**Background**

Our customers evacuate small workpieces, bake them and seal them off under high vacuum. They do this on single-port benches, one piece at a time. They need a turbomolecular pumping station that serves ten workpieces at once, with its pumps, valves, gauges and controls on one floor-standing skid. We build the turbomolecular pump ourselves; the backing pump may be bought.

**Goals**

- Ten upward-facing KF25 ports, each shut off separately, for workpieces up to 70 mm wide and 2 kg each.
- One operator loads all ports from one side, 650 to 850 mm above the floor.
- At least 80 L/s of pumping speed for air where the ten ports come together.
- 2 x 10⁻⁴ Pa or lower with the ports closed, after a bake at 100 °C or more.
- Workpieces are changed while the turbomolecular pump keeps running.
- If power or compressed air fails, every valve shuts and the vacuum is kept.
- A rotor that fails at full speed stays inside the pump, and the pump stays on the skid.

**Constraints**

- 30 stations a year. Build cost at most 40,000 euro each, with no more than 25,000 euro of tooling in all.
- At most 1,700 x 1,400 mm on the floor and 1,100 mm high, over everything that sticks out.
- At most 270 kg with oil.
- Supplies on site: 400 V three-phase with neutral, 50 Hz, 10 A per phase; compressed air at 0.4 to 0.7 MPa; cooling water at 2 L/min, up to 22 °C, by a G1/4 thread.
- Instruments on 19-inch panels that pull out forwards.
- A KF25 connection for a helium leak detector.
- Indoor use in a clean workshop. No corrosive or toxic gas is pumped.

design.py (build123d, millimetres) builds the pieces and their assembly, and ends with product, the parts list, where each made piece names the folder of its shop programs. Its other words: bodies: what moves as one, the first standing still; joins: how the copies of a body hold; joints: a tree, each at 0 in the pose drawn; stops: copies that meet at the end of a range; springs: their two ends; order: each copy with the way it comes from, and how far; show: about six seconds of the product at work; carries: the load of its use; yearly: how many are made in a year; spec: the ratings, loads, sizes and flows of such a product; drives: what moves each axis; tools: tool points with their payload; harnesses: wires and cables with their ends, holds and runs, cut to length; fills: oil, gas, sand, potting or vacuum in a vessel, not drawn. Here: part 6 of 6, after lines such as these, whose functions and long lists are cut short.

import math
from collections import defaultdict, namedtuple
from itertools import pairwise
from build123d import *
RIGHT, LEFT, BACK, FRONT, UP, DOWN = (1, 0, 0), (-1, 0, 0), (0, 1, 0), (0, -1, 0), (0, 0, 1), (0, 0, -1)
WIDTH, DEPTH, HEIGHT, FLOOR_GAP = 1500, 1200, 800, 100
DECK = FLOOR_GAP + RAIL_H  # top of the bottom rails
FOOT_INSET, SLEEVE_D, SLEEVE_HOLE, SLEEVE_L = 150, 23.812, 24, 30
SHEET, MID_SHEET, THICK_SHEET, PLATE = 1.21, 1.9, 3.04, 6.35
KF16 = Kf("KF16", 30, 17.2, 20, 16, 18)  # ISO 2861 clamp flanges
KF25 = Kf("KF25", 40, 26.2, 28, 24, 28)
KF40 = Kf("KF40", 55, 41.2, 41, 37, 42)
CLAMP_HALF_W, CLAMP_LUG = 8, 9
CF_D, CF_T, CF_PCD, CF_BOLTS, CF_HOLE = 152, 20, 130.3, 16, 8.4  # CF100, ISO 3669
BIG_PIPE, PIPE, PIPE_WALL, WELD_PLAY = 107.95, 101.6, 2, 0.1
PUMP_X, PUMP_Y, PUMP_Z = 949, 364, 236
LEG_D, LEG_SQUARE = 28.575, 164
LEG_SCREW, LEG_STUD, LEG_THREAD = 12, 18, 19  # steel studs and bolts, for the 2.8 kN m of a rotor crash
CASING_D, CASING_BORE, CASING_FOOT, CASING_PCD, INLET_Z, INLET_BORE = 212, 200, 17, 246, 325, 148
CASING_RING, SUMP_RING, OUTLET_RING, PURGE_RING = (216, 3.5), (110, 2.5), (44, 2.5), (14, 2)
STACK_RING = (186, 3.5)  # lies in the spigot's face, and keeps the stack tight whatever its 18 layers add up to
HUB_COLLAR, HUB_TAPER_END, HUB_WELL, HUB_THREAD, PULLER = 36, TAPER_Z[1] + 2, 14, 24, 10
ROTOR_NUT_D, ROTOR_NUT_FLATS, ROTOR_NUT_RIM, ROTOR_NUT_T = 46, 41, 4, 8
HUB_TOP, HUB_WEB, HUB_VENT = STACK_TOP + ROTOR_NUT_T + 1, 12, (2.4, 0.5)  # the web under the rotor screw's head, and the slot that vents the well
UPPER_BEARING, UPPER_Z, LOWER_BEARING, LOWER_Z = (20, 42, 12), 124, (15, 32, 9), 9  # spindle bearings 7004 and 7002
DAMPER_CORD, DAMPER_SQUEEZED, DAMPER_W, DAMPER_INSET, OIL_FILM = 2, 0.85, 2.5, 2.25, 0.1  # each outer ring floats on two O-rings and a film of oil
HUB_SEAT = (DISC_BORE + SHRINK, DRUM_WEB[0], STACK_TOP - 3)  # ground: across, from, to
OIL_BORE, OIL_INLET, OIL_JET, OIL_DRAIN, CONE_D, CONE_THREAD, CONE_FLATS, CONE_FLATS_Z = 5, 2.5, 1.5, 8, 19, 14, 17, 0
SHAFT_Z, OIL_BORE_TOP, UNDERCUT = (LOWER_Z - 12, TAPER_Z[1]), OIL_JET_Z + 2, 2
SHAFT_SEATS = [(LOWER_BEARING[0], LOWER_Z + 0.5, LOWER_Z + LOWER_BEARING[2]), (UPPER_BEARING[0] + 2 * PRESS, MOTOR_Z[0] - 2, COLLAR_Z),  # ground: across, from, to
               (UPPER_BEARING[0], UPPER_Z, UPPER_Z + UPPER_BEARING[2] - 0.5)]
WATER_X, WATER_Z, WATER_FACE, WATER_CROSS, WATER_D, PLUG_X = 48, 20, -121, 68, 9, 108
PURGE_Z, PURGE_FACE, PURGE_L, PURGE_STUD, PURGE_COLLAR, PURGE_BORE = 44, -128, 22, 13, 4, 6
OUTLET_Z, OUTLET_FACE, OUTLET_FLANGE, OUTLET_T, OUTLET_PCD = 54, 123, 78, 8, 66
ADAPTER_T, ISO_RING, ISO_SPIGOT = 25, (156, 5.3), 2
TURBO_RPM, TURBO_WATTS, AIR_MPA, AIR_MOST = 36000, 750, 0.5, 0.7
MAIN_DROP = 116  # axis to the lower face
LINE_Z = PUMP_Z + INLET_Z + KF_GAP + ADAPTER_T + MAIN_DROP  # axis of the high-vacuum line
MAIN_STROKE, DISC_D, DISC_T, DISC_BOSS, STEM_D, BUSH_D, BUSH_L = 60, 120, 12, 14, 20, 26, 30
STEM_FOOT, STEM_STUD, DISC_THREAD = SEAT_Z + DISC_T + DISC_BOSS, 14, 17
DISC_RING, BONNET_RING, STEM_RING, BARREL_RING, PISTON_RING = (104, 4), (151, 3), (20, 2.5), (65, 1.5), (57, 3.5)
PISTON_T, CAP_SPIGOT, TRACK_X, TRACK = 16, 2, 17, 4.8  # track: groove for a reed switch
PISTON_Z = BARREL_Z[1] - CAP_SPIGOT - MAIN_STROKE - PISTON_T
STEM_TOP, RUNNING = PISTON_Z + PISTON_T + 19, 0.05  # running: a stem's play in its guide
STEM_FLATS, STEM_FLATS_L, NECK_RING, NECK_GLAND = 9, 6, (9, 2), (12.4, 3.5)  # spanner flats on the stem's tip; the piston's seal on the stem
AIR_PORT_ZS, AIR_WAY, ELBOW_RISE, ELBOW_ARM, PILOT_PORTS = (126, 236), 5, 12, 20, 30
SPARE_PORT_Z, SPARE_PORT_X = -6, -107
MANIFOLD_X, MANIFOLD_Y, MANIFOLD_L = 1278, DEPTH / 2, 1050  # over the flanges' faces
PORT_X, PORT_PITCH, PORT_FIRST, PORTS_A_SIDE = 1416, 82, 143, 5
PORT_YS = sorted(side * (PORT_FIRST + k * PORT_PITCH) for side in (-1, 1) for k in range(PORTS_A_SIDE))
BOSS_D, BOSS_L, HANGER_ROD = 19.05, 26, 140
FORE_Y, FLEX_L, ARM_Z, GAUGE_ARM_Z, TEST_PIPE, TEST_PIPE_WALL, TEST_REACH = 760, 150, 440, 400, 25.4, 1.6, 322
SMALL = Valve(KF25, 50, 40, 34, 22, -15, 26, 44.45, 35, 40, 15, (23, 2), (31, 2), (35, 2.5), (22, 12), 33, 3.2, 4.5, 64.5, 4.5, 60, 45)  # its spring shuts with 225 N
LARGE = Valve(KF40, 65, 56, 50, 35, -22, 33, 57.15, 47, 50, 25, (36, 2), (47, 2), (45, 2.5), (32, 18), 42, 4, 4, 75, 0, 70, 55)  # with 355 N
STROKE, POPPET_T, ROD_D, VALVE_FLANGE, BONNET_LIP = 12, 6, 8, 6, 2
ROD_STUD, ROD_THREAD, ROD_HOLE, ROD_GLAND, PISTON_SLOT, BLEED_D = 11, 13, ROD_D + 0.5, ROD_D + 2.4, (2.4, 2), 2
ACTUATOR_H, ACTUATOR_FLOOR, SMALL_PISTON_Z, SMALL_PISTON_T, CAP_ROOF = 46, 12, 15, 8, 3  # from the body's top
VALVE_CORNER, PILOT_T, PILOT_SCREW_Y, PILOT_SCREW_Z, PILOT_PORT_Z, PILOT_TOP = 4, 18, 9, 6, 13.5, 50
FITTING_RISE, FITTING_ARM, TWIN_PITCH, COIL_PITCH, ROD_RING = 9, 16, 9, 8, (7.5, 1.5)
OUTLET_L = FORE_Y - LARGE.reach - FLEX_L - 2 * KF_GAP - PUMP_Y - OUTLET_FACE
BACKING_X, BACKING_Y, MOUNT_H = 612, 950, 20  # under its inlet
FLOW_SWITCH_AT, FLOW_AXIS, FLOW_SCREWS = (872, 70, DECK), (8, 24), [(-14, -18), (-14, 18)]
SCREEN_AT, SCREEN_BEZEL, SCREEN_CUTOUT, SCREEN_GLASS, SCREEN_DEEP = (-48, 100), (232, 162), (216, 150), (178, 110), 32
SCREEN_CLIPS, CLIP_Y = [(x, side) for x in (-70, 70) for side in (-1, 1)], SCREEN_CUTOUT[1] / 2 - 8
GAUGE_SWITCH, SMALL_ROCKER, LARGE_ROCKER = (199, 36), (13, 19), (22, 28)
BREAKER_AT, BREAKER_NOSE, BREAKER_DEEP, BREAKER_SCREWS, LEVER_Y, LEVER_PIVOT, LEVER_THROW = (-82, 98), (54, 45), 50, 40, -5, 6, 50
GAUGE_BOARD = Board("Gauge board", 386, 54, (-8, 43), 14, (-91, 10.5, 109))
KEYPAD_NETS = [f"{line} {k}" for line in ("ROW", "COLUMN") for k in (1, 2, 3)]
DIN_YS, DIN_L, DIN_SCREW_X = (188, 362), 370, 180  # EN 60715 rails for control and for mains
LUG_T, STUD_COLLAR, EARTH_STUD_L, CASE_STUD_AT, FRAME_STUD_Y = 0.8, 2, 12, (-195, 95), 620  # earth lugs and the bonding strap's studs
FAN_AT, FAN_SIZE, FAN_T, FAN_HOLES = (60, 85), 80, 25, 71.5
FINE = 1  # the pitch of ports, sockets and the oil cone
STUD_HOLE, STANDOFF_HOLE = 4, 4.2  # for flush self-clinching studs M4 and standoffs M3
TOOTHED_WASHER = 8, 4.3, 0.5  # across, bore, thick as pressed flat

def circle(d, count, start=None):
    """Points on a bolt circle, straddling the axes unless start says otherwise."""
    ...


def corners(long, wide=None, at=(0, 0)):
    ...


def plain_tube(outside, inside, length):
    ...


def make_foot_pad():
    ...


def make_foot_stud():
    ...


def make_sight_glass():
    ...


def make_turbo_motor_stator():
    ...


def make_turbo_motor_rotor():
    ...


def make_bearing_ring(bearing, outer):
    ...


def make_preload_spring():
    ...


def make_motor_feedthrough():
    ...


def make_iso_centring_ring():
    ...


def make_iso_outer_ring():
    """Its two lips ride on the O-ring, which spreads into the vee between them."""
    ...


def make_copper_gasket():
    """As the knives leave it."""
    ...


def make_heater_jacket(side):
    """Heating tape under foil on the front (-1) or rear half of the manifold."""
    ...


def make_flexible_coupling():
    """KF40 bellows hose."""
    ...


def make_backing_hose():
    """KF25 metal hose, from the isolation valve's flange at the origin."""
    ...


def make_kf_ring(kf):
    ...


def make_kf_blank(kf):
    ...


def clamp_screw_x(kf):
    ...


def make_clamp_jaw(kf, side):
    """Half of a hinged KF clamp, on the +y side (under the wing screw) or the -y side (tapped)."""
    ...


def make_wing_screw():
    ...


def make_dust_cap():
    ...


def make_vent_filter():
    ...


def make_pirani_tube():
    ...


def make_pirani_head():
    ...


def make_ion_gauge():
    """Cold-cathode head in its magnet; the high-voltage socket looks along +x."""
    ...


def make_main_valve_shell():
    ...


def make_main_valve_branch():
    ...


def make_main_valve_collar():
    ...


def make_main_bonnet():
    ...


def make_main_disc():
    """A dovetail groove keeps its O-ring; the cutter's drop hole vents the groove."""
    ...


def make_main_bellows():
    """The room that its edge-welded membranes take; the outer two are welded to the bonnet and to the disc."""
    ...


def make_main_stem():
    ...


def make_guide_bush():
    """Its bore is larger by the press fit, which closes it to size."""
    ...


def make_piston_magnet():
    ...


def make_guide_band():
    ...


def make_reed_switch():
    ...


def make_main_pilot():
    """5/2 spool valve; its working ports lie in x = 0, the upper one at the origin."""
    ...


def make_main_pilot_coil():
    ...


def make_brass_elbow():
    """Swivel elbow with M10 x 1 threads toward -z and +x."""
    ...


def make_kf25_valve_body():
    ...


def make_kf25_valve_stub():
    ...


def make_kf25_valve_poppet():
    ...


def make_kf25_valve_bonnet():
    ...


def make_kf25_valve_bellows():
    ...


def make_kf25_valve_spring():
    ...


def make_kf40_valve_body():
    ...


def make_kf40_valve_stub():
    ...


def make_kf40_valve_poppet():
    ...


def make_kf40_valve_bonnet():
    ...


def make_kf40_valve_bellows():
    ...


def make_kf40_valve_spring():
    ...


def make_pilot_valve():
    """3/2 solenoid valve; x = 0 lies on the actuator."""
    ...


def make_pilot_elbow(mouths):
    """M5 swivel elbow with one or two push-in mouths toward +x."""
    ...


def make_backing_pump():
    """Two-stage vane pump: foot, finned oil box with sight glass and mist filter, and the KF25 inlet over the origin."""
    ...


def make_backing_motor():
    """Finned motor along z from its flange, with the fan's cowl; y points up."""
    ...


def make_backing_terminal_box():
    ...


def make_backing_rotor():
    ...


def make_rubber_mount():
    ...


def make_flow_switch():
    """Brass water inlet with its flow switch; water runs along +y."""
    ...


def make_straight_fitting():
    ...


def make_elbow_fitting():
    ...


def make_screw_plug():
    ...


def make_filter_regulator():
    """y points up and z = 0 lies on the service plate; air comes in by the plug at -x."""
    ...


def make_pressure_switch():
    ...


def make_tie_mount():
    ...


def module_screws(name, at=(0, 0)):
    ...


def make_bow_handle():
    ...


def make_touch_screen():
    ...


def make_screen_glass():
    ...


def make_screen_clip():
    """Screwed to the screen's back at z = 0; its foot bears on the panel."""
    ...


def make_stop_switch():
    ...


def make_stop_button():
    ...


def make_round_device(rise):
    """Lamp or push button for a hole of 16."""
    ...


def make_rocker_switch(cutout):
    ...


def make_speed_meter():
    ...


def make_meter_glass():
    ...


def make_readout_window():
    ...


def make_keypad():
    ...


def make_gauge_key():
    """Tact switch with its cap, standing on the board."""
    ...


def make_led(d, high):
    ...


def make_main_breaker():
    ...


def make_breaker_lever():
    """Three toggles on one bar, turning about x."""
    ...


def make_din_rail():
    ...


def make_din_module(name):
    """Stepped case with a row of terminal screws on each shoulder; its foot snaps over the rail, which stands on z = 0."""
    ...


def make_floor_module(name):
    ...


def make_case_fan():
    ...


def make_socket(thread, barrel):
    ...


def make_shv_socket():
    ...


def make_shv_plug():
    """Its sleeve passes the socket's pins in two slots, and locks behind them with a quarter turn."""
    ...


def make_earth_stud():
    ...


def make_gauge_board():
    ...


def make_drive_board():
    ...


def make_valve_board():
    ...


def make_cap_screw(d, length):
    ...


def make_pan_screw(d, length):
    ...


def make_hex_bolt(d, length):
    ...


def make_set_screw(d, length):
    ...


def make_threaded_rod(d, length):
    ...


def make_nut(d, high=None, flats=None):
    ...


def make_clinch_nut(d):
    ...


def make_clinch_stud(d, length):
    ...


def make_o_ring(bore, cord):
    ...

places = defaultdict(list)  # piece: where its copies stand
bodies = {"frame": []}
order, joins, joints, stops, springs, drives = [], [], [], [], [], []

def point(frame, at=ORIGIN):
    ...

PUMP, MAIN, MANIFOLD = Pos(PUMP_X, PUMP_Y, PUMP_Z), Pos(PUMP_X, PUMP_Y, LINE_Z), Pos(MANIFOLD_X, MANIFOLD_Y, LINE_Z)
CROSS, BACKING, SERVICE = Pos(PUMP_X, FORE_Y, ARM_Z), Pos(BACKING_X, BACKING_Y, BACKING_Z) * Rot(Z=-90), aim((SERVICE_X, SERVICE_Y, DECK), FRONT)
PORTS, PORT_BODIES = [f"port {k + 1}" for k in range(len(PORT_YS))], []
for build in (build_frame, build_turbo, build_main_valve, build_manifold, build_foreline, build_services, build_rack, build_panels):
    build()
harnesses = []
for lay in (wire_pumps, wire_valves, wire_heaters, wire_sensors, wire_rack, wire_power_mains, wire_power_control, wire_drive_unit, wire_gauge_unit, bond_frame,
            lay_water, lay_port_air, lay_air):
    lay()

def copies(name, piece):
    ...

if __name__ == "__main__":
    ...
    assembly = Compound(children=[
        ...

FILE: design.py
        *copies("Main valve shell", make_main_valve_shell()),  # Main valve shell
        *copies("Main valve branch", make_main_valve_branch()),  # Main valve branch
        *copies("Main valve collar", make_main_valve_collar()),  # Main valve collar
        *copies("Main bonnet", make_main_bonnet()),  # Main bonnet
        *copies("Main disc", make_main_disc()),  # Main disc
        *copies("Main stem", make_main_stem()),  # Main stem
        *copies("KF25 valve body", make_kf25_valve_body()),  # KF25 valve body
        *copies("KF25 valve stub", make_kf25_valve_stub()),  # KF25 valve stub
        *copies("KF25 valve poppet", make_kf25_valve_poppet()),  # KF25 valve poppet
        *copies("KF25 valve bonnet", make_kf25_valve_bonnet()),  # KF25 valve bonnet
        *copies("KF40 valve body", make_kf40_valve_body()),  # KF40 valve body
        *copies("KF40 valve stub", make_kf40_valve_stub()),  # KF40 valve stub
        *copies("KF40 valve poppet", make_kf40_valve_poppet()),  # KF40 valve poppet
        *copies("KF40 valve bonnet", make_kf40_valve_bonnet()),  # KF40 valve bonnet
        *copies("Main bellows", make_main_bellows()),  # Main bellows
        *copies("KF25 valve bellows", make_kf25_valve_bellows()),  # KF25 valve bellows
        *copies("KF40 valve bellows", make_kf40_valve_bellows()),  # KF40 valve bellows
        *copies("KF25 valve spring", make_kf25_valve_spring()),  # KF25 valve spring
        *copies("KF40 valve spring", make_kf40_valve_spring()),  # KF40 valve spring
        *copies("Guide bush", make_guide_bush()),  # Guide bush
        *copies("Gauge board", make_gauge_board()),  # Gauge board
        *copies("Drive board", make_drive_board()),  # Drive board
        *copies("Valve board", make_valve_board()),  # Valve board
        *copies("Foot pad", make_foot_pad()),  # Foot pad
        *copies("Foot stud", make_foot_stud()),  # Foot stud
        *copies("Tie mount", make_tie_mount()),  # Tie mount
        *copies("Earth stud", make_earth_stud()),  # Earth stud
        *copies("Turbo motor stator", make_turbo_motor_stator()),  # Turbo motor stator
        *copies("Turbo motor rotor", make_turbo_motor_rotor()),  # Turbo motor rotor
        *copies("Upper bearing inner ring", make_bearing_ring(UPPER_BEARING, False)),  # Upper bearing inner ring
        *copies("Upper bearing outer ring", make_bearing_ring(UPPER_BEARING, True)),  # Upper bearing outer ring
        *copies("Lower bearing inner ring", make_bearing_ring(LOWER_BEARING, False)),  # Lower bearing inner ring
        *copies("Lower bearing outer ring", make_bearing_ring(LOWER_BEARING, True)),  # Lower bearing outer ring
        *copies("Preload spring", make_preload_spring()),  # Preload spring
        *copies("Motor feedthrough", make_motor_feedthrough()),  # Motor feedthrough
        *copies("Sight glass", make_sight_glass()),  # Sight glass
        *copies("Screw plug", make_screw_plug()),  # Screw plug
        *copies("Water fitting", make_straight_fitting()),  # Water fitting
        *copies("Air fitting", make_straight_fitting()),  # Air fitting
        *copies("Non-return fitting", make_straight_fitting()),  # Non-return fitting
        *copies("Air elbow", make_elbow_fitting()),  # Air elbow
        *copies("Brass elbow", make_brass_elbow()),  # Brass elbow
        *copies("Pilot elbow", make_pilot_elbow(1)),  # Pilot elbow
        *copies("Twin pilot elbow", make_pilot_elbow(2)),  # Twin pilot elbow
        *copies("Pilot valve", make_pilot_valve()),  # Pilot valve
        *copies("Main pilot", make_main_pilot()),  # Main pilot
        *copies("Main pilot coil", make_main_pilot_coil()),  # Main pilot coil
        *copies("Reed switch", make_reed_switch()),  # Reed switch
        *copies("Piston magnet", make_piston_magnet()),  # Piston magnet
        *copies("Guide band", make_guide_band()),  # Guide band
        *copies("ISO160 centring ring", make_iso_centring_ring()),  # ISO160 centring ring
        *copies("ISO160 outer ring", make_iso_outer_ring()),  # ISO160 outer ring
        *copies("Copper gasket", make_copper_gasket()),  # Copper gasket
        *copies("KF16 centring ring", make_kf_ring(KF16)),  # KF16 centring ring
        *copies("KF16 clamp jaw", make_clamp_jaw(KF16, 1)),  # KF16 clamp jaw
        *copies("KF16 clamp tapped jaw", make_clamp_jaw(KF16, -1)),  # KF16 clamp tapped jaw
        *copies("KF25 centring ring", make_kf_ring(KF25)),  # KF25 centring ring
        *copies("KF25 clamp jaw", make_clamp_jaw(KF25, 1)),  # KF25 clamp jaw
        *copies("KF25 clamp tapped jaw", make_clamp_jaw(KF25, -1)),  # KF25 clamp tapped jaw
        *copies("KF40 centring ring", make_kf_ring(KF40)),  # KF40 centring ring
        *copies("KF40 clamp jaw", make_clamp_jaw(KF40, 1)),  # KF40 clamp jaw
        *copies("KF40 clamp tapped jaw", make_clamp_jaw(KF40, -1)),  # KF40 clamp tapped jaw
        *copies("Wing screw", make_wing_screw()),  # Wing screw
        *copies("KF16 blank", make_kf_blank(KF16)),  # KF16 blank
        *copies("KF25 blank", make_kf_blank(KF25)),  # KF25 blank
        *copies("Dust cap", make_dust_cap()),  # Dust cap
        *copies("Vent filter", make_vent_filter()),  # Vent filter
        *copies("Flexible coupling", make_flexible_coupling()),  # Flexible coupling
        *copies("Backing hose", make_backing_hose()),  # Backing hose
        *copies("Front heater jacket", make_heater_jacket(-1)),  # Front heater jacket
        *copies("Rear heater jacket", make_heater_jacket(1)),  # Rear heater jacket
        *copies("Pirani tube", make_pirani_tube()),  # Pirani tube
        *copies("Pirani head", make_pirani_head()),  # Pirani head
        *copies("Ion gauge", make_ion_gauge()),  # Ion gauge
        *copies("Backing pump", make_backing_pump()),  # Backing pump
        *copies("Backing motor", make_backing_motor()),  # Backing motor
        *copies("Backing terminal box", make_backing_terminal_box()),  # Backing terminal box
        *copies("Backing rotor", make_backing_rotor()),  # Backing rotor
        *copies("Rubber mount", make_rubber_mount()),  # Rubber mount
        *copies("Flow switch", make_flow_switch()),  # Flow switch
        *copies("Filter regulator", make_filter_regulator()),  # Filter regulator
        *copies("Pressure switch", make_pressure_switch()),  # Pressure switch
        *copies("Bow handle", make_bow_handle()),  # Bow handle
        *copies("Touch screen", make_touch_screen()),  # Touch screen
        *copies("Screen glass", make_screen_glass()),  # Screen glass
        *copies("Screen clip", make_screen_clip()),  # Screen clip
        *copies("Stop switch", make_stop_switch()),  # Stop switch
        *copies("Stop button", make_stop_button()),  # Stop button
        *copies("Phase lamp", make_round_device(10)),  # Phase lamp
        *copies("Start button", make_round_device(11)),  # Start button
        *copies("Halt button", make_round_device(11)),  # Halt button
        *copies("Drive switch", make_rocker_switch(LARGE_ROCKER)),  # Drive switch
        *copies("Gauge switch", make_rocker_switch(SMALL_ROCKER)),  # Gauge switch
        *copies("Speed meter", make_speed_meter()),  # Speed meter
        *copies("Meter glass", make_meter_glass()),  # Meter glass
        *copies("Keypad", make_keypad()),  # Keypad
        *copies("Readout window", make_readout_window()),  # Readout window
        *copies("Gauge key", make_gauge_key()),  # Gauge key
        *copies("Gauge lamp", make_led(3, GAUGE_BOARD.standoff + 0.5)),  # Gauge lamp
        *copies("Drive lamp", make_led(5, 8.6)),  # Drive lamp
        *copies("Main breaker", make_main_breaker()),  # Main breaker
        *copies("Breaker lever", make_breaker_lever()),  # Breaker lever
        *copies("DIN rail", make_din_rail()),  # DIN rail
        *copies("Terminal row", make_din_module("Terminal row")),  # Terminal row
        *copies("Branch breakers", make_din_module("Branch breakers")),  # Branch breakers
        *copies("Main contactor", make_din_module("Main contactor")),  # Main contactor
        *copies("Motor starter", make_din_module("Motor starter")),  # Motor starter
        *copies("Heater relay", make_din_module("Heater relay")),  # Heater relay
        *copies("Power supply", make_din_module("Power supply")),  # Power supply
        *copies("Controller", make_din_module("Controller")),  # Controller
        *copies("Inverter", make_floor_module("Inverter")),  # Inverter
        *copies("Mains filter", make_floor_module("Mains filter")),  # Mains filter
        *copies("High-voltage module", make_floor_module("High-voltage module")),  # High-voltage module
        *copies("Gauge supply", make_floor_module("Gauge supply")),  # Gauge supply
        *copies("Case fan", make_case_fan()),  # Case fan
        *copies("Power socket", make_socket(22, 23)),  # Power socket
        *copies("Power inlet", make_socket(22, 23)),  # Power inlet
        *copies("Signal socket", make_socket(16, 12)),  # Signal socket
        *copies("High-voltage socket", make_shv_socket()),  # High-voltage socket
        *copies("Mains socket", make_socket(16, 12)),  # Mains socket
        *copies("Mains inlet", make_socket(16, 12)),  # Mains inlet
        *copies("Thermocouple socket", make_socket(16, 12)),  # Thermocouple socket
        *copies("SHV plug", make_shv_plug()),  # SHV plug
        *copies("Panel nut M16", make_nut(16, 4, 19)),  # Panel nut M16
        *copies("Panel nut M22", make_nut(22, 4, 27)),  # Panel nut M22
        *copies("Cap screw M3x25", make_cap_screw(3, 25)),  # Cap screw M3x25
        *copies("Cap screw M4x8", make_cap_screw(4, 8)),  # Cap screw M4x8
        *copies("Cap screw M4x12", make_cap_screw(4, 12)),  # Cap screw M4x12
        *copies("Cap screw M4x30", make_cap_screw(4, 30)),  # Cap screw M4x30
        *copies("Cap screw M4x60", make_cap_screw(4, 60)),  # Cap screw M4x60
        *copies("Cap screw M4x70", make_cap_screw(4, 70)),  # Cap screw M4x70
        *copies("Cage screw M4x45", make_cap_screw(4, 45)),  # Cage screw M4x45
        *copies("Cage screw M4x55", make_cap_screw(4, 55)),  # Cage screw M4x55
        *copies("Cap screw M5x16", make_cap_screw(5, 16)),  # Cap screw M5x16
        *copies("Cap screw M5x45", make_cap_screw(5, 45)),  # Cap screw M5x45
        *copies("Cap screw M6x16", make_cap_screw(6, 16)),  # Cap screw M6x16
        *copies("Cap screw M6x25", make_cap_screw(6, 25)),  # Cap screw M6x25
        *copies("Cap screw M6x140", make_cap_screw(6, 140)),  # Cap screw M6x140
        *copies("Rotor screw M8x140", make_cap_screw(8, 140)),  # Rotor screw M8x140
        *copies("Cap screw M8x35", make_cap_screw(8, 35)),  # Cap screw M8x35
        *copies("Set screw M3x4", make_set_screw(3, 4)),  # Set screw M3x4
        *copies("Set screw M6x16", make_set_screw(6, 16)),  # Set screw M6x16
        *copies("Pan screw M3x6", make_pan_screw(3, 6)),  # Pan screw M3x6
        *copies("Pan screw M4x6", make_pan_screw(4, 6)),  # Pan screw M4x6
        *copies("Pan screw M4x8", make_pan_screw(4, 8)),  # Pan screw M4x8
        *copies("Pan screw M5x8", make_pan_screw(5, 8)),  # Pan screw M5x8
        *copies("Pan screw M5x12", make_pan_screw(5, 12)),  # Pan screw M5x12
        *copies("Hex bolt M6x25", make_hex_bolt(6, 25)),  # Hex bolt M6x25
        *copies("Hex bolt M8x16", make_hex_bolt(8, 16)),  # Hex bolt M8x16
        *copies("Hex bolt M8x35", make_hex_bolt(8, 35)),  # Hex bolt M8x35
        *copies("Hex bolt M10x40", make_hex_bolt(10, 40)),  # Hex bolt M10x40
        *copies("Hex bolt M12x20", make_hex_bolt(12, 20)),  # Hex bolt M12x20
        *copies("Tapping screw", make_pan_screw(2.9, 6.5)),  # Tapping screw
        *copies("Stud M8x45", make_threaded_rod(8, 45)),  # Stud M8x45
        *copies("Hanger rod", make_threaded_rod(10, HANGER_ROD)),  # Hanger rod
        *copies("Nut M4", make_nut(4)),  # Nut M4
        *copies("Nut M8", make_nut(8)),  # Nut M8
        *copies("Nut M10", make_nut(10)),  # Nut M10
        *copies("Nut M12", make_nut(12)),  # Nut M12
        *copies("Thin nut M16", make_nut(16, 8)),  # Thin nut M16
        *copies("Washer M10", plain_tube(20, 10.5, 2)),  # Washer M10
        *copies("Toothed washer M4", plain_tube(*TOOTHED_WASHER)),  # Toothed washer M4
        *copies("Clinch nut M4", make_clinch_nut(4)),  # Clinch nut M4
        *copies("Clinch nut M5", make_clinch_nut(5)),  # Clinch nut M5
        *copies("Clinch stud M4x8", make_clinch_stud(4, 8)),  # Clinch stud M4x8
        *copies("Clinch stud M4x12", make_clinch_stud(4, 12)),  # Clinch stud M4x12
        *copies("Panel stud", make_clinch_stud(4, 15)),  # Panel stud
        *copies("Standoff M3x8", plain_tube(STANDOFF_HOLE, 3, 8)),  # Standoff M3x8
        *copies("Standoff M3x14", plain_tube(STANDOFF_HOLE, 3, 14)),  # Standoff M3x14
        *copies("O-ring 216x3.5", make_o_ring(*CASING_RING)),  # O-ring 216x3.5
        *copies("O-ring 186x3.5", make_o_ring(*STACK_RING)),  # O-ring 186x3.5
        *copies("O-ring 110x2.5", make_o_ring(*SUMP_RING)),  # O-ring 110x2.5
        *copies("O-ring 44x2.5", make_o_ring(*OUTLET_RING)),  # O-ring 44x2.5
        *copies("O-ring 14x2", make_o_ring(*PURGE_RING)),  # O-ring 14x2
        *copies("O-ring 42x2", make_o_ring(UPPER_BEARING[1], DAMPER_CORD)),  # O-ring 42x2
        *copies("O-ring 32x2", make_o_ring(LOWER_BEARING[1], DAMPER_CORD)),  # O-ring 32x2
        *copies("O-ring 156x5.3", make_o_ring(*ISO_RING)),  # O-ring 156x5.3
        *copies("O-ring 104x4", make_o_ring(*DISC_RING)),  # O-ring 104x4
        *copies("O-ring 151x3", make_o_ring(*BONNET_RING)),  # O-ring 151x3
        *copies("O-ring 20x2.5", make_o_ring(*STEM_RING)),  # O-ring 20x2.5
        *copies("O-ring 65x1.5", make_o_ring(*BARREL_RING)),  # O-ring 65x1.5
        *copies("O-ring 57x3.5", make_o_ring(*PISTON_RING)),  # O-ring 57x3.5
        *copies("O-ring 9x2", make_o_ring(*NECK_RING)),  # O-ring 9x2
        *copies("O-ring 7.5x1.5", make_o_ring(*ROD_RING)),  # O-ring 7.5x1.5
        *copies("O-ring 23x2", make_o_ring(*SMALL.seat_ring)),  # O-ring 23x2
        *copies("O-ring 31x2", make_o_ring(*SMALL.bonnet_ring)),  # O-ring 31x2
        *copies("O-ring 35x2.5", make_o_ring(*SMALL.piston_ring)),  # O-ring 35x2.5
        *copies("O-ring 36x2", make_o_ring(*LARGE.seat_ring)),  # O-ring 36x2
        *copies("O-ring 47x2", make_o_ring(*LARGE.bonnet_ring)),  # O-ring 47x2
        *copies("O-ring 45x2.5", make_o_ring(*LARGE.piston_ring)),  # O-ring 45x2.5
        *copies("O-ring 18x5", make_o_ring(KF16.ring, 5)),  # O-ring 18x5
        *copies("O-ring 28x5", make_o_ring(KF25.ring, 5)),  # O-ring 28x5
        *copies("O-ring 42x5", make_o_ring(KF40.ring, 5)),  # O-ring 42x5
    ])


# ---------------------------------------------------------------- Product
def made(material, finish, *names):
    return {name: {"folder": name.lower().replace(" ", "_"), "material": material, "finish": finish} for name in names}


def bought(name, finish, material, grams, *threads):
    return {"bought": name, "finish": finish, "material": material, "grams": grams, **({"threads": list(threads)} if threads else {})}


def thread(is_male, d, pitch, start, way, length):
    return {"male": is_male, "d": d, "pitch": pitch, "from": list(start), "to": [a + length * b for a, b in zip(start, way)]}


def male(d, pitch, z0, z1):
    return thread(True, d, pitch, (0, 0, z0), UP, z1 - z0)


def tapped(d, pitch, points, z, deep):
    return [thread(False, d, pitch, (x, y, z), UP, deep) for x, y in points]


def valves(value, *names):
    return {name: value for name in names}


S235, DC01, SS304, AL6061, AL5052 = "mild steel S235", "steel DC01", "stainless steel 304", "aluminium 6061-T6", "aluminium 5052-H32"
BLUE, GREY, GAUGE_GREY, BLACK, ZINC, STAINLESS = "#2f4590 paint", "#c0c3c3 paint", "#aeb0b5 paint", "black plastic", "zinc steel", "stainless steel"
A2 = {"material": SS304, "finish": STAINLESS}
FOOT = "swivel levelling foot M16 x 90, pad 62"
MAIN_PILOT_VALVE = "solenoid pilot valve 5/2 with rubber seals and spring return, 24 V 2.5 W, with silencers"
TURBO_MOTOR = "frameless induction motor 80 x 50, 110 V 750 W, three phases at 600 Hz, with thermistor, earth lead and two locating holes"
UPPER_SPINDLE, LOWER_SPINDLE = (f"hybrid spindle ball bearing {size} C, class P4, ceramic balls, phenolic cage, {rpm} rpm in oil" for size, rpm in ((7004, 70000), (7002, 90000)))
PIRANI = "Pirani gauge KF16, 24 V 1 W"
VANE_PUMP = "two-stage rotary vane pump 4 L/s with motor 400 V 550 W, oil and mist filter"
SCREEN, METER = "touch screen 8 inch, 24 V 6 W", "snap-in LCD panel meter 24 V 1 W"
STOP, BREAKER = "latching emergency stop switch 16, 24 V 3 A", "circuit breaker, three poles, 400 V C10"
PORT_FACES = [[PORT_X, MANIFOLD_Y + y, LINE_Z + SMALL.reach] for y in PORT_YS]

PIECES = {
    **made(S235, BLUE, "Bottom rail", "Bottom side rail", "Top rail", "Top side rail", "Post", "Cross member", "Rack sill", "Bearer", "Top angle", "Hanger rail",
           "Foreline bridge", "Foot sleeve", "Rack upright", "Panel strip", "Rack strip", "Pump tray", "Service plate"),
    **made(DC01, "#d3d6c8 paint", "Wide back panel", "Narrow back panel", "Left panel"),
    **made(DC01, ZINC, "Left drive slide", "Right drive slide", "Left power slide", "Right power slide", "Breaker bracket", "Drive tray", "Gauge tray"),
    **made(DC01, "#4a4a4b paint", "Power tray", "Power side"),
    **made(DC01, "#c5cfd8 paint", "Power cover"),
    **made(DC01, "#a4a7a5 paint", "Drive cover"),
    **made(DC01, "black paint", "Gauge cover"),
    **made(S235, "black paint", "Wire handle"),
    **made(AL5052, GREY, "Power panel", "Drive panel", "Control panel"),
    **made(AL5052, "#cfcfc6 paint", "Blank panel"),
    **made(AL5052, GAUGE_GREY, "Gauge panel"),
    **made(AL6061, "aluminium", "Turbo base", "Motor column", "Bearing carrier", "Bearing cap", "Oil sump", "Drag stator", "Outlet stator half",
           "Middle stator half", "Inlet stator half", "Outlet spacer", "Middle spacer", "Inlet spacer", "Main piston", "Cylinder barrel", "KF25 valve piston",
           "KF40 valve piston", "Air distributor"),
    **made(AL6061, "black anodised", "Cylinder foot", "Cylinder head", "KF25 valve cylinder", "KF40 valve cylinder", "KF25 valve cap", "KF40 valve cap"),
    **made("aluminium 7075-T6", "aluminium", "Drag drum", "Outlet rotor disc", "Middle rotor disc", "Inlet rotor disc"),
    **made(AL5052, "#dbe4ee paint", "Rating plate", "Rotation plate", "Water plate"),
    **made("alloy steel 42CrMo4", "steel", "Turbo shaft", "Oil cone"),
    **made("alloy steel 42CrMo4", ZINC, "Turbo leg"),
    **made("stainless steel 420", STAINLESS, "Rotor hub", "Rotor nut"),
    **made(SS304, STAINLESS, "Turbo casing", "Casing foot", "Inlet flange", "Inlet screen",
           "Outlet stub", "Purge stub", "Inlet adapter", "Tapped flange", "Corner flange", "Branch flange", "Tapped branch flange",
           "Blank flange", "Manifold tube", "Manifold branch", "KF25 stub", "KF16 stub", "Hanger boss", "Corner tube", "Corner branch", "Corner cap", "Foreline cross",
           "Valve foot", "Leak test pipe", "Leak test flange", "Main valve neck", "Main valve seat", "Main valve shell", "Main valve branch", "Main valve collar", "Main bonnet",
           "Main disc", "Main stem", "KF25 valve body", "KF25 valve stub", "KF25 valve poppet", "KF25 valve bonnet", "KF40 valve body", "KF40 valve stub",
           "KF40 valve poppet", "KF40 valve bonnet"),
    **made("stainless steel 316L", STAINLESS, "Main bellows", "KF25 valve bellows", "KF40 valve bellows"),
    **made("spring steel", "steel", "KF25 valve spring", "KF40 valve spring"),
    **made("bronze CuSn12", "bronze", "Guide bush"),
    **made("FR4", "green plastic", "Gauge board", "Drive board", "Valve board"),
    "Foot pad": bought(FOOT, "#3a3a3c plastic", "PA6", 70),
    "Foot stud": bought(FOOT, ZINC, "steel", 190, male(16, 2, 55, 145)),
    "Tie mount": bought("adhesive cable tie mount 24 x 18", "white plastic", "PA6", 1),
    "Earth stud": bought("earthing weld stud M4 x 10 with collar", ZINC, "steel", 2, male(4, 0.7, STUD_COLLAR, EARTH_STUD_L)),
    "Toothed washer M4": bought("toothed lock washer DIN 6798 A 4.3", ZINC, "spring steel", 0.2),
    "Turbo motor stator": bought(TURBO_MOTOR, "steel", "steel", 1700),
    "Turbo motor rotor": bought(TURBO_MOTOR, "steel", "steel", 480),
    "Upper bearing inner ring": bought(UPPER_SPINDLE, "steel", "bearing steel 100Cr6", 22),
    "Upper bearing outer ring": bought(UPPER_SPINDLE, "steel", "bearing steel 100Cr6", 40),
    "Lower bearing inner ring": bought(LOWER_SPINDLE, "steel", "bearing steel 100Cr6", 10),
    "Lower bearing outer ring": bought(LOWER_SPINDLE, "steel", "bearing steel 100Cr6", 17),
    "Preload spring": bought("wave spring washer 41 x 34 for a 42 bearing, 3 high when free, 100 N", "steel", "spring steel", 2),
    "Motor feedthrough": bought("hermetic socket M17 7-pin with bonded seal, M16 x 1", STAINLESS, SS304, 35, male(16, 1, 0, -10)),
    "Sight glass": bought("fused oil sight glass with bonded seal, M16 x 1", STAINLESS, SS304, 22, male(16, 1, 0, -8)),
    "Screw plug": bought("screw plug M10 x 1 with seal", STAINLESS, SS304, 8, male(10, 1, 0, -8)),
    "Water fitting": bought("push-in fitting M10 x 1 for hose 8, with seal", "nickel", "brass", 14, male(10, 1, 0, -7)),
    "Air fitting": bought("push-in fitting M10 x 1 for air hose, with seal", "nickel", "brass", 14, male(10, 1, 0, -7)),
    "Non-return fitting": bought("push-in non-return valve M10 x 1 for hose 6, free toward the hose, with seal", "nickel", "brass", 18, male(10, 1, 0, -7)),
    "Air elbow": bought("push-in swivel elbow M10 x 1 for hose 6, with seal", "nickel", "brass", 18, male(10, 1, 0, -7)),
    "Brass elbow": bought("swivel elbow M10 x 1 male at both ends, with seals", "brass", "brass", 35, male(10, 1, 0, -7),
        thread(True, 10, 1, (ELBOW_RISE, 0, ELBOW_RISE), RIGHT, 7)),
    "Pilot elbow": bought("push-in swivel elbow M5 for hose 4, with seal", "nickel", "brass", 8, male(5, 0.8, 0, -4)),
    "Twin pilot elbow": bought("push-in twin swivel elbow M5 for two hoses 4, with seal", "nickel", "brass", 12, male(5, 0.8, 0, -4)),
    "Pilot valve": bought("solenoid pilot valve 3/2, 24 V 2.5 W, with gasket and screw terminals", BLACK, "PBT-GF30", 55,
        thread(False, 5, 0.8, (-PILOT_T, 0, PILOT_PORT_Z), RIGHT, 6)),
    "Main pilot": bought(MAIN_PILOT_VALVE, "aluminium", "aluminium", 120, *[thread(False, 10, 1, (0, 0, z), LEFT, 9) for z in (0, -PILOT_PORTS)],
        thread(False, 10, 1, (-40, 0, -PILOT_PORTS / 2), RIGHT, 9)),
    "Main pilot coil": bought(MAIN_PILOT_VALVE, BLACK, "PBT-GF30", 110),
    "Reed switch": bought("cylinder reed switch 24 V with clamp screw and leads", BLACK, "PA6", 3),
    "Piston magnet": bought("split rubber-bonded magnet ring for a piston of 63", "black rubber", "rubber NBR", 7),
    "Guide band": bought("split guide band 3 x 1.5 for a piston of 63", "brown plastic", "PTFE", 2),
    "ISO160 centring ring": bought("ISO160 centring ring", STAINLESS, SS304, 97),
    "ISO160 outer ring": bought("ISO160 outer ring", "aluminium", "aluminium", 30),
    "Copper gasket": bought("CF100 gasket", "copper", "copper OFHC", 57),
    "KF16 centring ring": bought("KF16 centring ring", STAINLESS, SS304, 4),
    "KF16 clamp jaw": bought("KF16 hinged clamp, swinging jaw", "aluminium", "aluminium", 24),
    "KF16 clamp tapped jaw": bought("KF16 hinged clamp, tapped jaw", "aluminium", "aluminium", 24,
        thread(False, 5, 0.8, (clamp_screw_x(KF16), -1, 0), FRONT, CLAMP_LUG - 1)),
    "KF25 centring ring": bought("KF25 centring ring", STAINLESS, SS304, 7),
    "KF25 clamp jaw": bought("KF25 hinged clamp, swinging jaw", "aluminium", "aluminium", 32),
    "KF25 clamp tapped jaw": bought("KF25 hinged clamp, tapped jaw", "aluminium", "aluminium", 32,
        thread(False, 5, 0.8, (clamp_screw_x(KF25), -1, 0), FRONT, CLAMP_LUG - 1)),
    "KF40 centring ring": bought("KF40 centring ring", STAINLESS, SS304, 10),
    "KF40 clamp jaw": bought("KF40 hinged clamp, swinging jaw", "aluminium", "aluminium", 45),
    "KF40 clamp tapped jaw": bought("KF40 hinged clamp, tapped jaw", "aluminium", "aluminium", 45,
        thread(False, 5, 0.8, (clamp_screw_x(KF40), -1, 0), FRONT, CLAMP_LUG - 1)),
    "Wing screw": bought("wing screw M5 x 20", STAINLESS, SS304, 9, male(5, 0.8, 0, -20)),
    "KF16 blank": bought("KF16 blank flange", STAINLESS, SS304, 18),
    "KF25 blank": bought("KF25 blank flange", STAINLESS, SS304, 31),
    "Dust cap": bought("KF25 dust cap", "white plastic", "LDPE", 2),
    "Vent filter": bought("KF25 sintered vent filter", STAINLESS, SS304, 70),
    "Flexible coupling": bought("KF40 bellows hose 150 long", STAINLESS, SS304, 190),
    "Backing hose": bought("KF25 metal hose 380 long", STAINLESS, SS304, 270),
    "Front heater jacket": bought("heating tape 230 V 300 W under foil, with terminals, thermal cut-out and type K thermocouple on its own lead", "#e6e7e8 paint", "silicone", 330),
    "Rear heater jacket": bought("heating tape 230 V 300 W under foil, with terminals and thermal cut-out", "#e6e7e8 paint", "silicone", 330),
    "Pirani tube": bought(PIRANI, STAINLESS, SS304, 110),
    "Pirani head": bought(PIRANI, BLACK, "PBT-GF30", 45),
    "Ion gauge": bought("cold-cathode gauge KF25, 3.3 kV 0.5 W, with SHV socket", "black paint", SS304, 600),
    "Backing pump": bought(VANE_PUMP, "#55585c paint", "cast iron", 15000),
    "Backing motor": bought(VANE_PUMP, "#3c3e42 paint", "aluminium", 5000),
    "Backing terminal box": bought(VANE_PUMP, "#aebccb paint", "aluminium", 300),
    "Backing rotor": bought(VANE_PUMP, "blackened steel", "steel", 1700),
    "Rubber mount": bought("rubber mount 30 x 20, M8 stud and M8 hole", "black rubber", "rubber NR", 35, male(8, 1.25, 0, -PLATE),
        thread(False, 8, 1.25, (0, 0, MOUNT_H), DOWN, 10)),
    "Flow switch": bought("water flow switch G1/4, 1 L/min, 24 V", "brass", "brass", 300, thread(False, 10, 1, (FLOW_AXIS[0], 30, FLOW_AXIS[1]), FRONT, 9),
        thread(False, 13.16, 1.337, (FLOW_AXIS[0], -52, FLOW_AXIS[1]), BACK, 12)),
    "Filter regulator": bought("air filter regulator 1 MPa with gauge, bracket and inlet plug", "#b9bcc0 paint", "aluminium", 320,
        thread(False, 10, 1, (21, 0, 24), LEFT, 9)),
    "Pressure switch": bought("air pressure switch, trips at 0.35 MPa and resets below 0.4 MPa, 24 V, M10 x 1", "brass", "brass", 50, male(10, 1, 0, -7)),
    "Bow handle": bought("bow handle, M4 at 90", BLACK, "PA6-GF30", 45, *tapped(4, 0.7, [(0, -45), (0, 45)], 0, 11)),
    "Touch screen": bought(SCREEN, "#55575b plastic", "PC-ABS", 750, *tapped(4, 0.7, [(x, side * CLIP_Y) for x, side in SCREEN_CLIPS], -SCREEN_DEEP, 8)),
    "Screen glass": bought(SCREEN, "#6b707b plastic", "glass", 50),
    "Screen clip": bought("mounting clip of a touch screen", ZINC, "steel", 20),
    "Stop switch": bought(STOP, BLACK, "PA6", 14, male(16, 1, 0, -14)),
    "Stop button": bought(STOP, "#c8202a plastic", "PA6", 5),
    "Phase lamp": bought("LED pilot lamp 16, 230 V 0.5 W", "#7a1a22 plastic", "PC", 12, male(16, 1, 0, -14)),
    "Start button": bought("push button 16, green, 24 V 1 A", "#149a6a plastic", "PC", 12, male(16, 1, 0, -14)),
    "Halt button": bought("push button 16, red, 24 V 1 A", "#a51c30 plastic", "PC", 12, male(16, 1, 0, -14)),
    "Drive switch": bought("lit rocker switch, two poles, 250 V 16 A", "#b8232f plastic", "PA6", 14),
    "Gauge switch": bought("rocker switch 250 V 6 A", BLACK, "PA6", 5),
    "Speed meter": bought(METER, BLACK, "ABS", 60),
    "Meter glass": bought(METER, "#5d6662 plastic", "glass", 3),
    "Keypad": bought("membrane keypad 3 x 3, self-adhesive", "#a9b3b0 plastic", "PET", 4),
    "Readout window": bought("snap-in red filter for an LED display, 78 x 20", "#8a1830 plastic", "PC", 3),
    "Gauge key": bought("tact switch 6 x 6 with cap", "#8f939b plastic", "PA6", 0.6),
    "Gauge lamp": bought("LED 3 on a spacer, 2 V 10 mA", "#9a6a72 plastic", "PC", 0.2),
    "Drive lamp": bought("indicator LED 5 across, 2 V 10 mA", "#a88d8a plastic", "PC", 0.3),
    "Main breaker": bought(BREAKER, "white plastic", "PA6", 330),
    "Breaker lever": bought(BREAKER, "#3f8fdc plastic", "PA6", 8),
    "DIN rail": bought(f"DIN rail 35 x 7.5, {DIN_L} long", ZINC, "steel", 134),
    "Terminal row": bought("twenty DIN terminal blocks 2.5 mm2 with bridges and end stops", "grey plastic", "PA6", 185),
    "Branch breakers": bought("three DIN circuit breakers, one pole, 230 V C6", "white plastic", "PA6", 345),
    "Main contactor": bought("DIN contactor, three poles, 400 V 18 A, coil 24 V 4 W", "dark grey plastic", "PA6", 420),
    "Motor starter": bought("DIN contactor 400 V 9 A with overload relay 1.6 A, coil 24 V 4 W", "dark grey plastic", "PA6", 520),
    "Heater relay": bought("DIN solid-state relay 230 V 10 A, input 24 V", "black plastic", "PA6", 210),
    "Power supply": bought("DIN power supply 230 V to 24 V 4 A", "aluminium", "PA6", 600),
    "Controller": bought("DIN programmable controller 24 V 6 W, 8 inputs with sensor supply, 20 outputs, thermocouple input, three RS-485 ports",
                         "dark grey plastic", "PA6", 440),
    "Inverter": bought("inverter module 230 V to 3 x 110 V 600 Hz 750 W", "aluminium", "aluminium", 2200, *tapped(4, 0.7, module_screws("Inverter"), 0, 9)),
    "Mains filter": bought("mains filter 250 V 10 A", "aluminium", "aluminium", 350, *tapped(4, 0.7, module_screws("Mains filter"), 0, 9)),
    "High-voltage module": bought("high-voltage module 24 V to 3.3 kV 2 W", "aluminium", "aluminium", 180, *tapped(4, 0.7, module_screws("High-voltage module"), 0, 9)),
    "Gauge supply": bought("power supply 230 V to 24 V 1.5 A", "aluminium", "aluminium", 230, *tapped(4, 0.7, module_screws("Gauge supply"), 0, 9)),
    "Case fan": bought("fan 80 x 25, 24 V 2 W, with M4 inserts", BLACK, "PBT-GF30", 80, *tapped(4, 0.7, corners(FAN_HOLES), 0, FAN_T)),
    "Power socket": bought("panel socket M23, thread M22 x 1", "nickel", "brass", 55, male(22, 1, 0, -12)),
    "Power inlet": bought("panel inlet M23 with pins, 5 + PE, 630 V 28 A, thread M22 x 1", "nickel", "brass", 55, male(22, 1, 0, -12)),
    "Mains inlet": bought("panel inlet M12 power with pins, 630 V 12 A, thread M16 x 1", "nickel", "brass", 22, male(16, 1, 0, -12)),
    "Thermocouple socket": bought("panel socket M12 with type K contacts, thread M16 x 1", "nickel", "brass", 22, male(16, 1, 0, -12)),
    "SHV plug": bought("SHV cable plug 5 kV", "nickel", "brass", 20),
    "Signal socket": bought("panel socket M12, thread M16 x 1", "nickel", "brass", 22, male(16, 1, 0, -12)),
    "High-voltage socket": bought("SHV panel socket 5 kV, thread M16 x 1", "nickel", "brass", 22, male(16, 1, 0, -12)),
    "Mains socket": bought("panel socket M12 power, 630 V 12 A, thread M16 x 1", "nickel", "brass", 22, male(16, 1, 0, -12)),
    "Panel nut M16": bought("panel nut M16 x 1", "nickel", "brass", 4, *tapped(16, 1, [(0, 0)], 0, 4)),
    "Panel nut M22": bought("panel nut M22 x 1", "nickel", "brass", 8, *tapped(22, 1, [(0, 0)], 0, 4)),
    "Cap screw M3x25": {"bought": "ISO4762 M3x25", **A2},
    "Cap screw M4x8": {"bought": "ISO4762 M4x8", **A2},
    "Cap screw M4x12": {"bought": "ISO4762 M4x12", **A2},
    "Cap screw M4x30": {"bought": "ISO4762 M4x30", **A2},
    "Cap screw M4x60": {"bought": "ISO4762 M4x60", **A2},
    "Cap screw M4x70": {"bought": "ISO4762 M4x70", **A2},
    **{f"Cage screw M4x{v.cage_screw}": bought(f"socket cap screw M4 x {v.cage_screw}, threaded to the head", STAINLESS, SS304, 5, male(4, 0.7, 0, -v.cage_screw))
       for v in (SMALL, LARGE)},
    "Cap screw M5x16": {"bought": "ISO4762 M5x16", **A2},
    "Cap screw M5x45": {"bought": "ISO4762 M5x45", **A2},
    "Cap screw M6x16": {"bought": "ISO4762 M6x16", **A2},
    "Cap screw M6x25": {"bought": "ISO4762 M6x25", **A2},
    "Cap screw M6x140": {"bought": "ISO4762 M6x140", **A2},
    "Rotor screw M8x140": {"bought": "ISO4762 M8x140", "material": "alloy steel 42CrMo4", "finish": "steel"},  # class 12.9, unplated
    "Cap screw M8x35": {"bought": "ISO4762 M8x35", **A2},
    "Set screw M3x4": {"bought": "ISO4026 M3x4", **A2},
    "Set screw M6x16": {"bought": "ISO4026 M6x16", **A2},
    "Pan screw M3x6": {"bought": "ISO7045 M3x6", **A2},
    "Pan screw M4x6": {"bought": "ISO7045 M4x6", **A2},
    "Pan screw M4x8": {"bought": "ISO7045 M4x8", **A2},
    "Pan screw M5x8": {"bought": "ISO7045 M5x8", **A2},
    "Pan screw M5x12": {"bought": "ISO7045 M5x12", **A2},
    "Hex bolt M6x25": {"bought": "ISO4017 M6x25", **A2},
    "Hex bolt M8x16": {"bought": "ISO4017 M8x16", **A2},
    "Hex bolt M8x35": {"bought": "ISO4017 M8x35", **A2},
    "Hex bolt M10x40": {"bought": "ISO4017 M10x40", **A2},
    "Hex bolt M12x20": {"bought": "ISO4017 M12x20"},  # class 8.8
    "Tapping screw": {"bought": "TAPPING 2.9x6.5"},
    "Stud M8x45": {"bought": "ROD M8x45", **A2},
    "Hanger rod": {"bought": "ROD M10x140", **A2},
    "Nut M4": {"bought": "ISO4032 M4", **A2},
    "Nut M8": {"bought": "ISO4032 M8", **A2},
    "Nut M10": {"bought": "ISO4032 M10", **A2},
    "Nut M12": {"bought": "ISO4032 M12", **A2},
    "Thin nut M16": {"bought": "ISO4035 M16", **A2},
    "Washer M10": {"bought": "ISO7089 M10", **A2},
    "Clinch nut M4": {"bought": "CLINCH M4"},
    "Clinch nut M5": {"bought": "CLINCH M5"},
    "Clinch stud M4x8": {"bought": "STUD M4x8"},
    "Clinch stud M4x12": {"bought": "STUD M4x12"},
    "Panel stud": {"bought": "STUD M4x15", "finish": GREY},  # flush heads in a front panel are painted with it
    "Standoff M3x8": {"bought": "STANDOFF M3x8", "finish": GREY},
    "Standoff M3x14": {"bought": "STANDOFF M3x14", "finish": GAUGE_GREY},
    **{name: {"bought": name.replace("O-ring", "ORING"), "material": "rubber FKM"} for name in places if name.startswith("O-ring")},
}

THREADS = {  # planned threads of made pieces
    "Foot sleeve": tapped(16, 2, [(0, 0)], 0, SLEEVE_L),
    "Hanger boss": tapped(10, 1.5, [(0, 0)], 0, BOSS_L),
    "Turbo base": [*tapped(LEG_SCREW, 1.75, corners(LEG_SQUARE), 0, LEG_STUD + 3), thread(False, 12, 1.75, (0, PURGE_FACE, PURGE_Z), BACK, PURGE_STUD + 3)],
    "Turbo leg": [male(LEG_SCREW, 1.75, PUMP_Z - DECK, PUMP_Z - DECK + LEG_STUD), *tapped(LEG_SCREW, 1.75, [(0, 0)], 0, LEG_THREAD)],
    "Valve foot": tapped(LEG_SCREW, 1.75, [(0, 0)], LARGE.body / 2, OUTLET_Z - LARGE.body / 2),
    "Inlet adapter": tapped(8, 1.25, circle(CF_PCD, CF_BOLTS), ADAPTER_T - 14, 14),
    "Purge stub": [male(12, 1.75, 0, -PURGE_STUD)],
    "Turbo shaft": [male(12, FINE, SHAFT_Z[0], SHAFT_SEATS[0][1])],
    "Rotor hub": [male(HUB_THREAD, FINE, HUB_SEAT[2], HUB_TOP)],
    "Rotor nut": tapped(HUB_THREAD, FINE, [(0, 0)], 0, ROTOR_NUT_T),
    "Oil cone": tapped(12, FINE, [(0, 0)], LOWER_Z - CONE_THREAD, CONE_THREAD),
    "Main disc": tapped(12, 1.75, [(0, 0)], STEM_FOOT - DISC_THREAD, DISC_THREAD),
    "Main stem": [male(12, 1.75, STEM_FOOT - STEM_STUD, STEM_FOOT), male(12, 1.75, PISTON_Z, STEM_TOP)],
    "Main piston": tapped(12, 1.75, [(0, 0)], 0, PISTON_T),
    **{f"{v.kf.name} valve poppet": [male(6, 1, v.top + SMALL_PISTON_Z, v.top + SMALL_PISTON_Z + ROD_STUD)] for v in (SMALL, LARGE)},
    **{f"{v.kf.name} valve piston": tapped(6, 1, [(0, 0)], 0, ROD_THREAD) for v in (SMALL, LARGE)},
}
for piece, planned in THREADS.items():
    PIECES[piece]["threads"] = planned
for piece in ("Flexible coupling", "Backing hose", "Guide band"):
    PIECES[piece]["flexible"] = True

product = {
    "name": "Ten-port turbomolecular pumping station",
    "yearly": 30,
    "pieces": PIECES,
    "bodies": bodies,
    "joins": joins,
    "joints": joints,
    "stops": stops,
    "springs": springs,
    "drives": drives,
    "tools": [{"on": body, "at": at, "payload_kg": 2} for body, at in zip(PORT_BODIES, PORT_FACES)],
    "carries": [{"on": PORT_BODIES, "newtons": 200}],
    "fills": [{"in": "Oil sump-1", "of": "mineral oil", "litres": 0.06}],
    "harnesses": harnesses,
    "order": order,
    "show": [
        {"move": {"breaker": LEVER_THROW}, "seconds": 0.4},
        {"move": {"backing pump": 720, **valves(STROKE, "isolation valve", "roughing valve", *PORTS)}, "seconds": 1.2},
        {"move": {"backing pump": 1440, "turbo rotor": 720, "roughing valve": 0, "foreline valve": STROKE}, "seconds": 0.8},
        {"move": {"backing pump": 2160, "turbo rotor": 2160, "main valve": MAIN_STROKE}, "seconds": 1.2},
        {"move": {"backing pump": 2880, "turbo rotor": 4320}, "seconds": 1.2, "steady": True},
        {"move": {"backing pump": 3600, "turbo rotor": 5760, **valves(0, "main valve", *PORTS)}, "seconds": 1},
        {"move": {"vent valve": STROKE}, "seconds": 0.4},
    ],
    "spec": {
        "size": [WIDTH, 1248, 954],
        "grams": 215000,
        "volts": 400, "watts": 2300, "rpm": TURBO_RPM, "mbar": 9e-7, "bake_c": 120, "bar": 10 * AIR_MOST,
        "hot": {"Front heater jacket-1": 130, "Rear heater jacket-1": 130},
        "flows": [
            {"of": "vacuum", "bar": 1, "in": [*PORT_FACES[0][:2], PORT_FACES[0][2] - 8], "out": point(MANIFOLD, (PIPE / 2, PORT_YS[0], 0)),
             "open": {"port 1": STROKE}, "shut": {"port 1": 0}},
            {"of": "vacuum", "bar": 1, "in": point(MAIN, (MAIN_DROP, 0, 0)), "out": point(PUMP, (0, 0, INLET_Z + ADAPTER_T / 2)),
             "open": {"main valve": MAIN_STROKE}, "shut": {"main valve": 0}},
            {"of": "water", "bar": 3, "in": point(PUMP, (-WATER_X, WATER_FACE - 10, WATER_Z)), "out": point(PUMP, (WATER_X, WATER_FACE - 10, WATER_Z)), "bore": 4},
        ],
        "vacuum": ["Manifold tube-1", "Corner tube-1", "Main valve shell-1", "Turbo casing-1", "Foreline cross-1"],
        "mates": [
            [PORT_BODIES[0], "KF25 flange", PORT_FACES[0], UP],
            [PORT_BODIES[-1], "KF25 flange", PORT_FACES[-1], UP],
            ["Leak test flange-1", "KF25 flange", point(CROSS, (TEST_REACH, 0, 0)), RIGHT],
            ["Outlet stub-1", "KF40 flange", point(PUMP, (0, OUTLET_FACE + OUTLET_L, OUTLET_Z)), BACK],
            ["Purge stub-1", "KF16 flange", point(PUMP, (0, PURGE_FACE - PURGE_L, PURGE_Z)), FRONT],
            ["KF16 stub-1", "KF16 flange", point(MAIN, (SPARE_PORT_X, 0, SPARE_PORT_Z)), LEFT],
            ["Inlet flange-1", "ISO-F160 flange", point(PUMP, (0, 0, INLET_Z)), UP],
            ["Inlet adapter-1", "CF100 flange", point(MAIN, (0, 0, -MAIN_DROP)), UP],
            ["Tapped flange-2", "CF100 flange", point(MANIFOLD, (0, -MANIFOLD_L / 2, 0)), FRONT],
            ["Drive panel-1", "rack 19"],
            ["Flow switch-1", "G1/4"],
        ],
    },
}
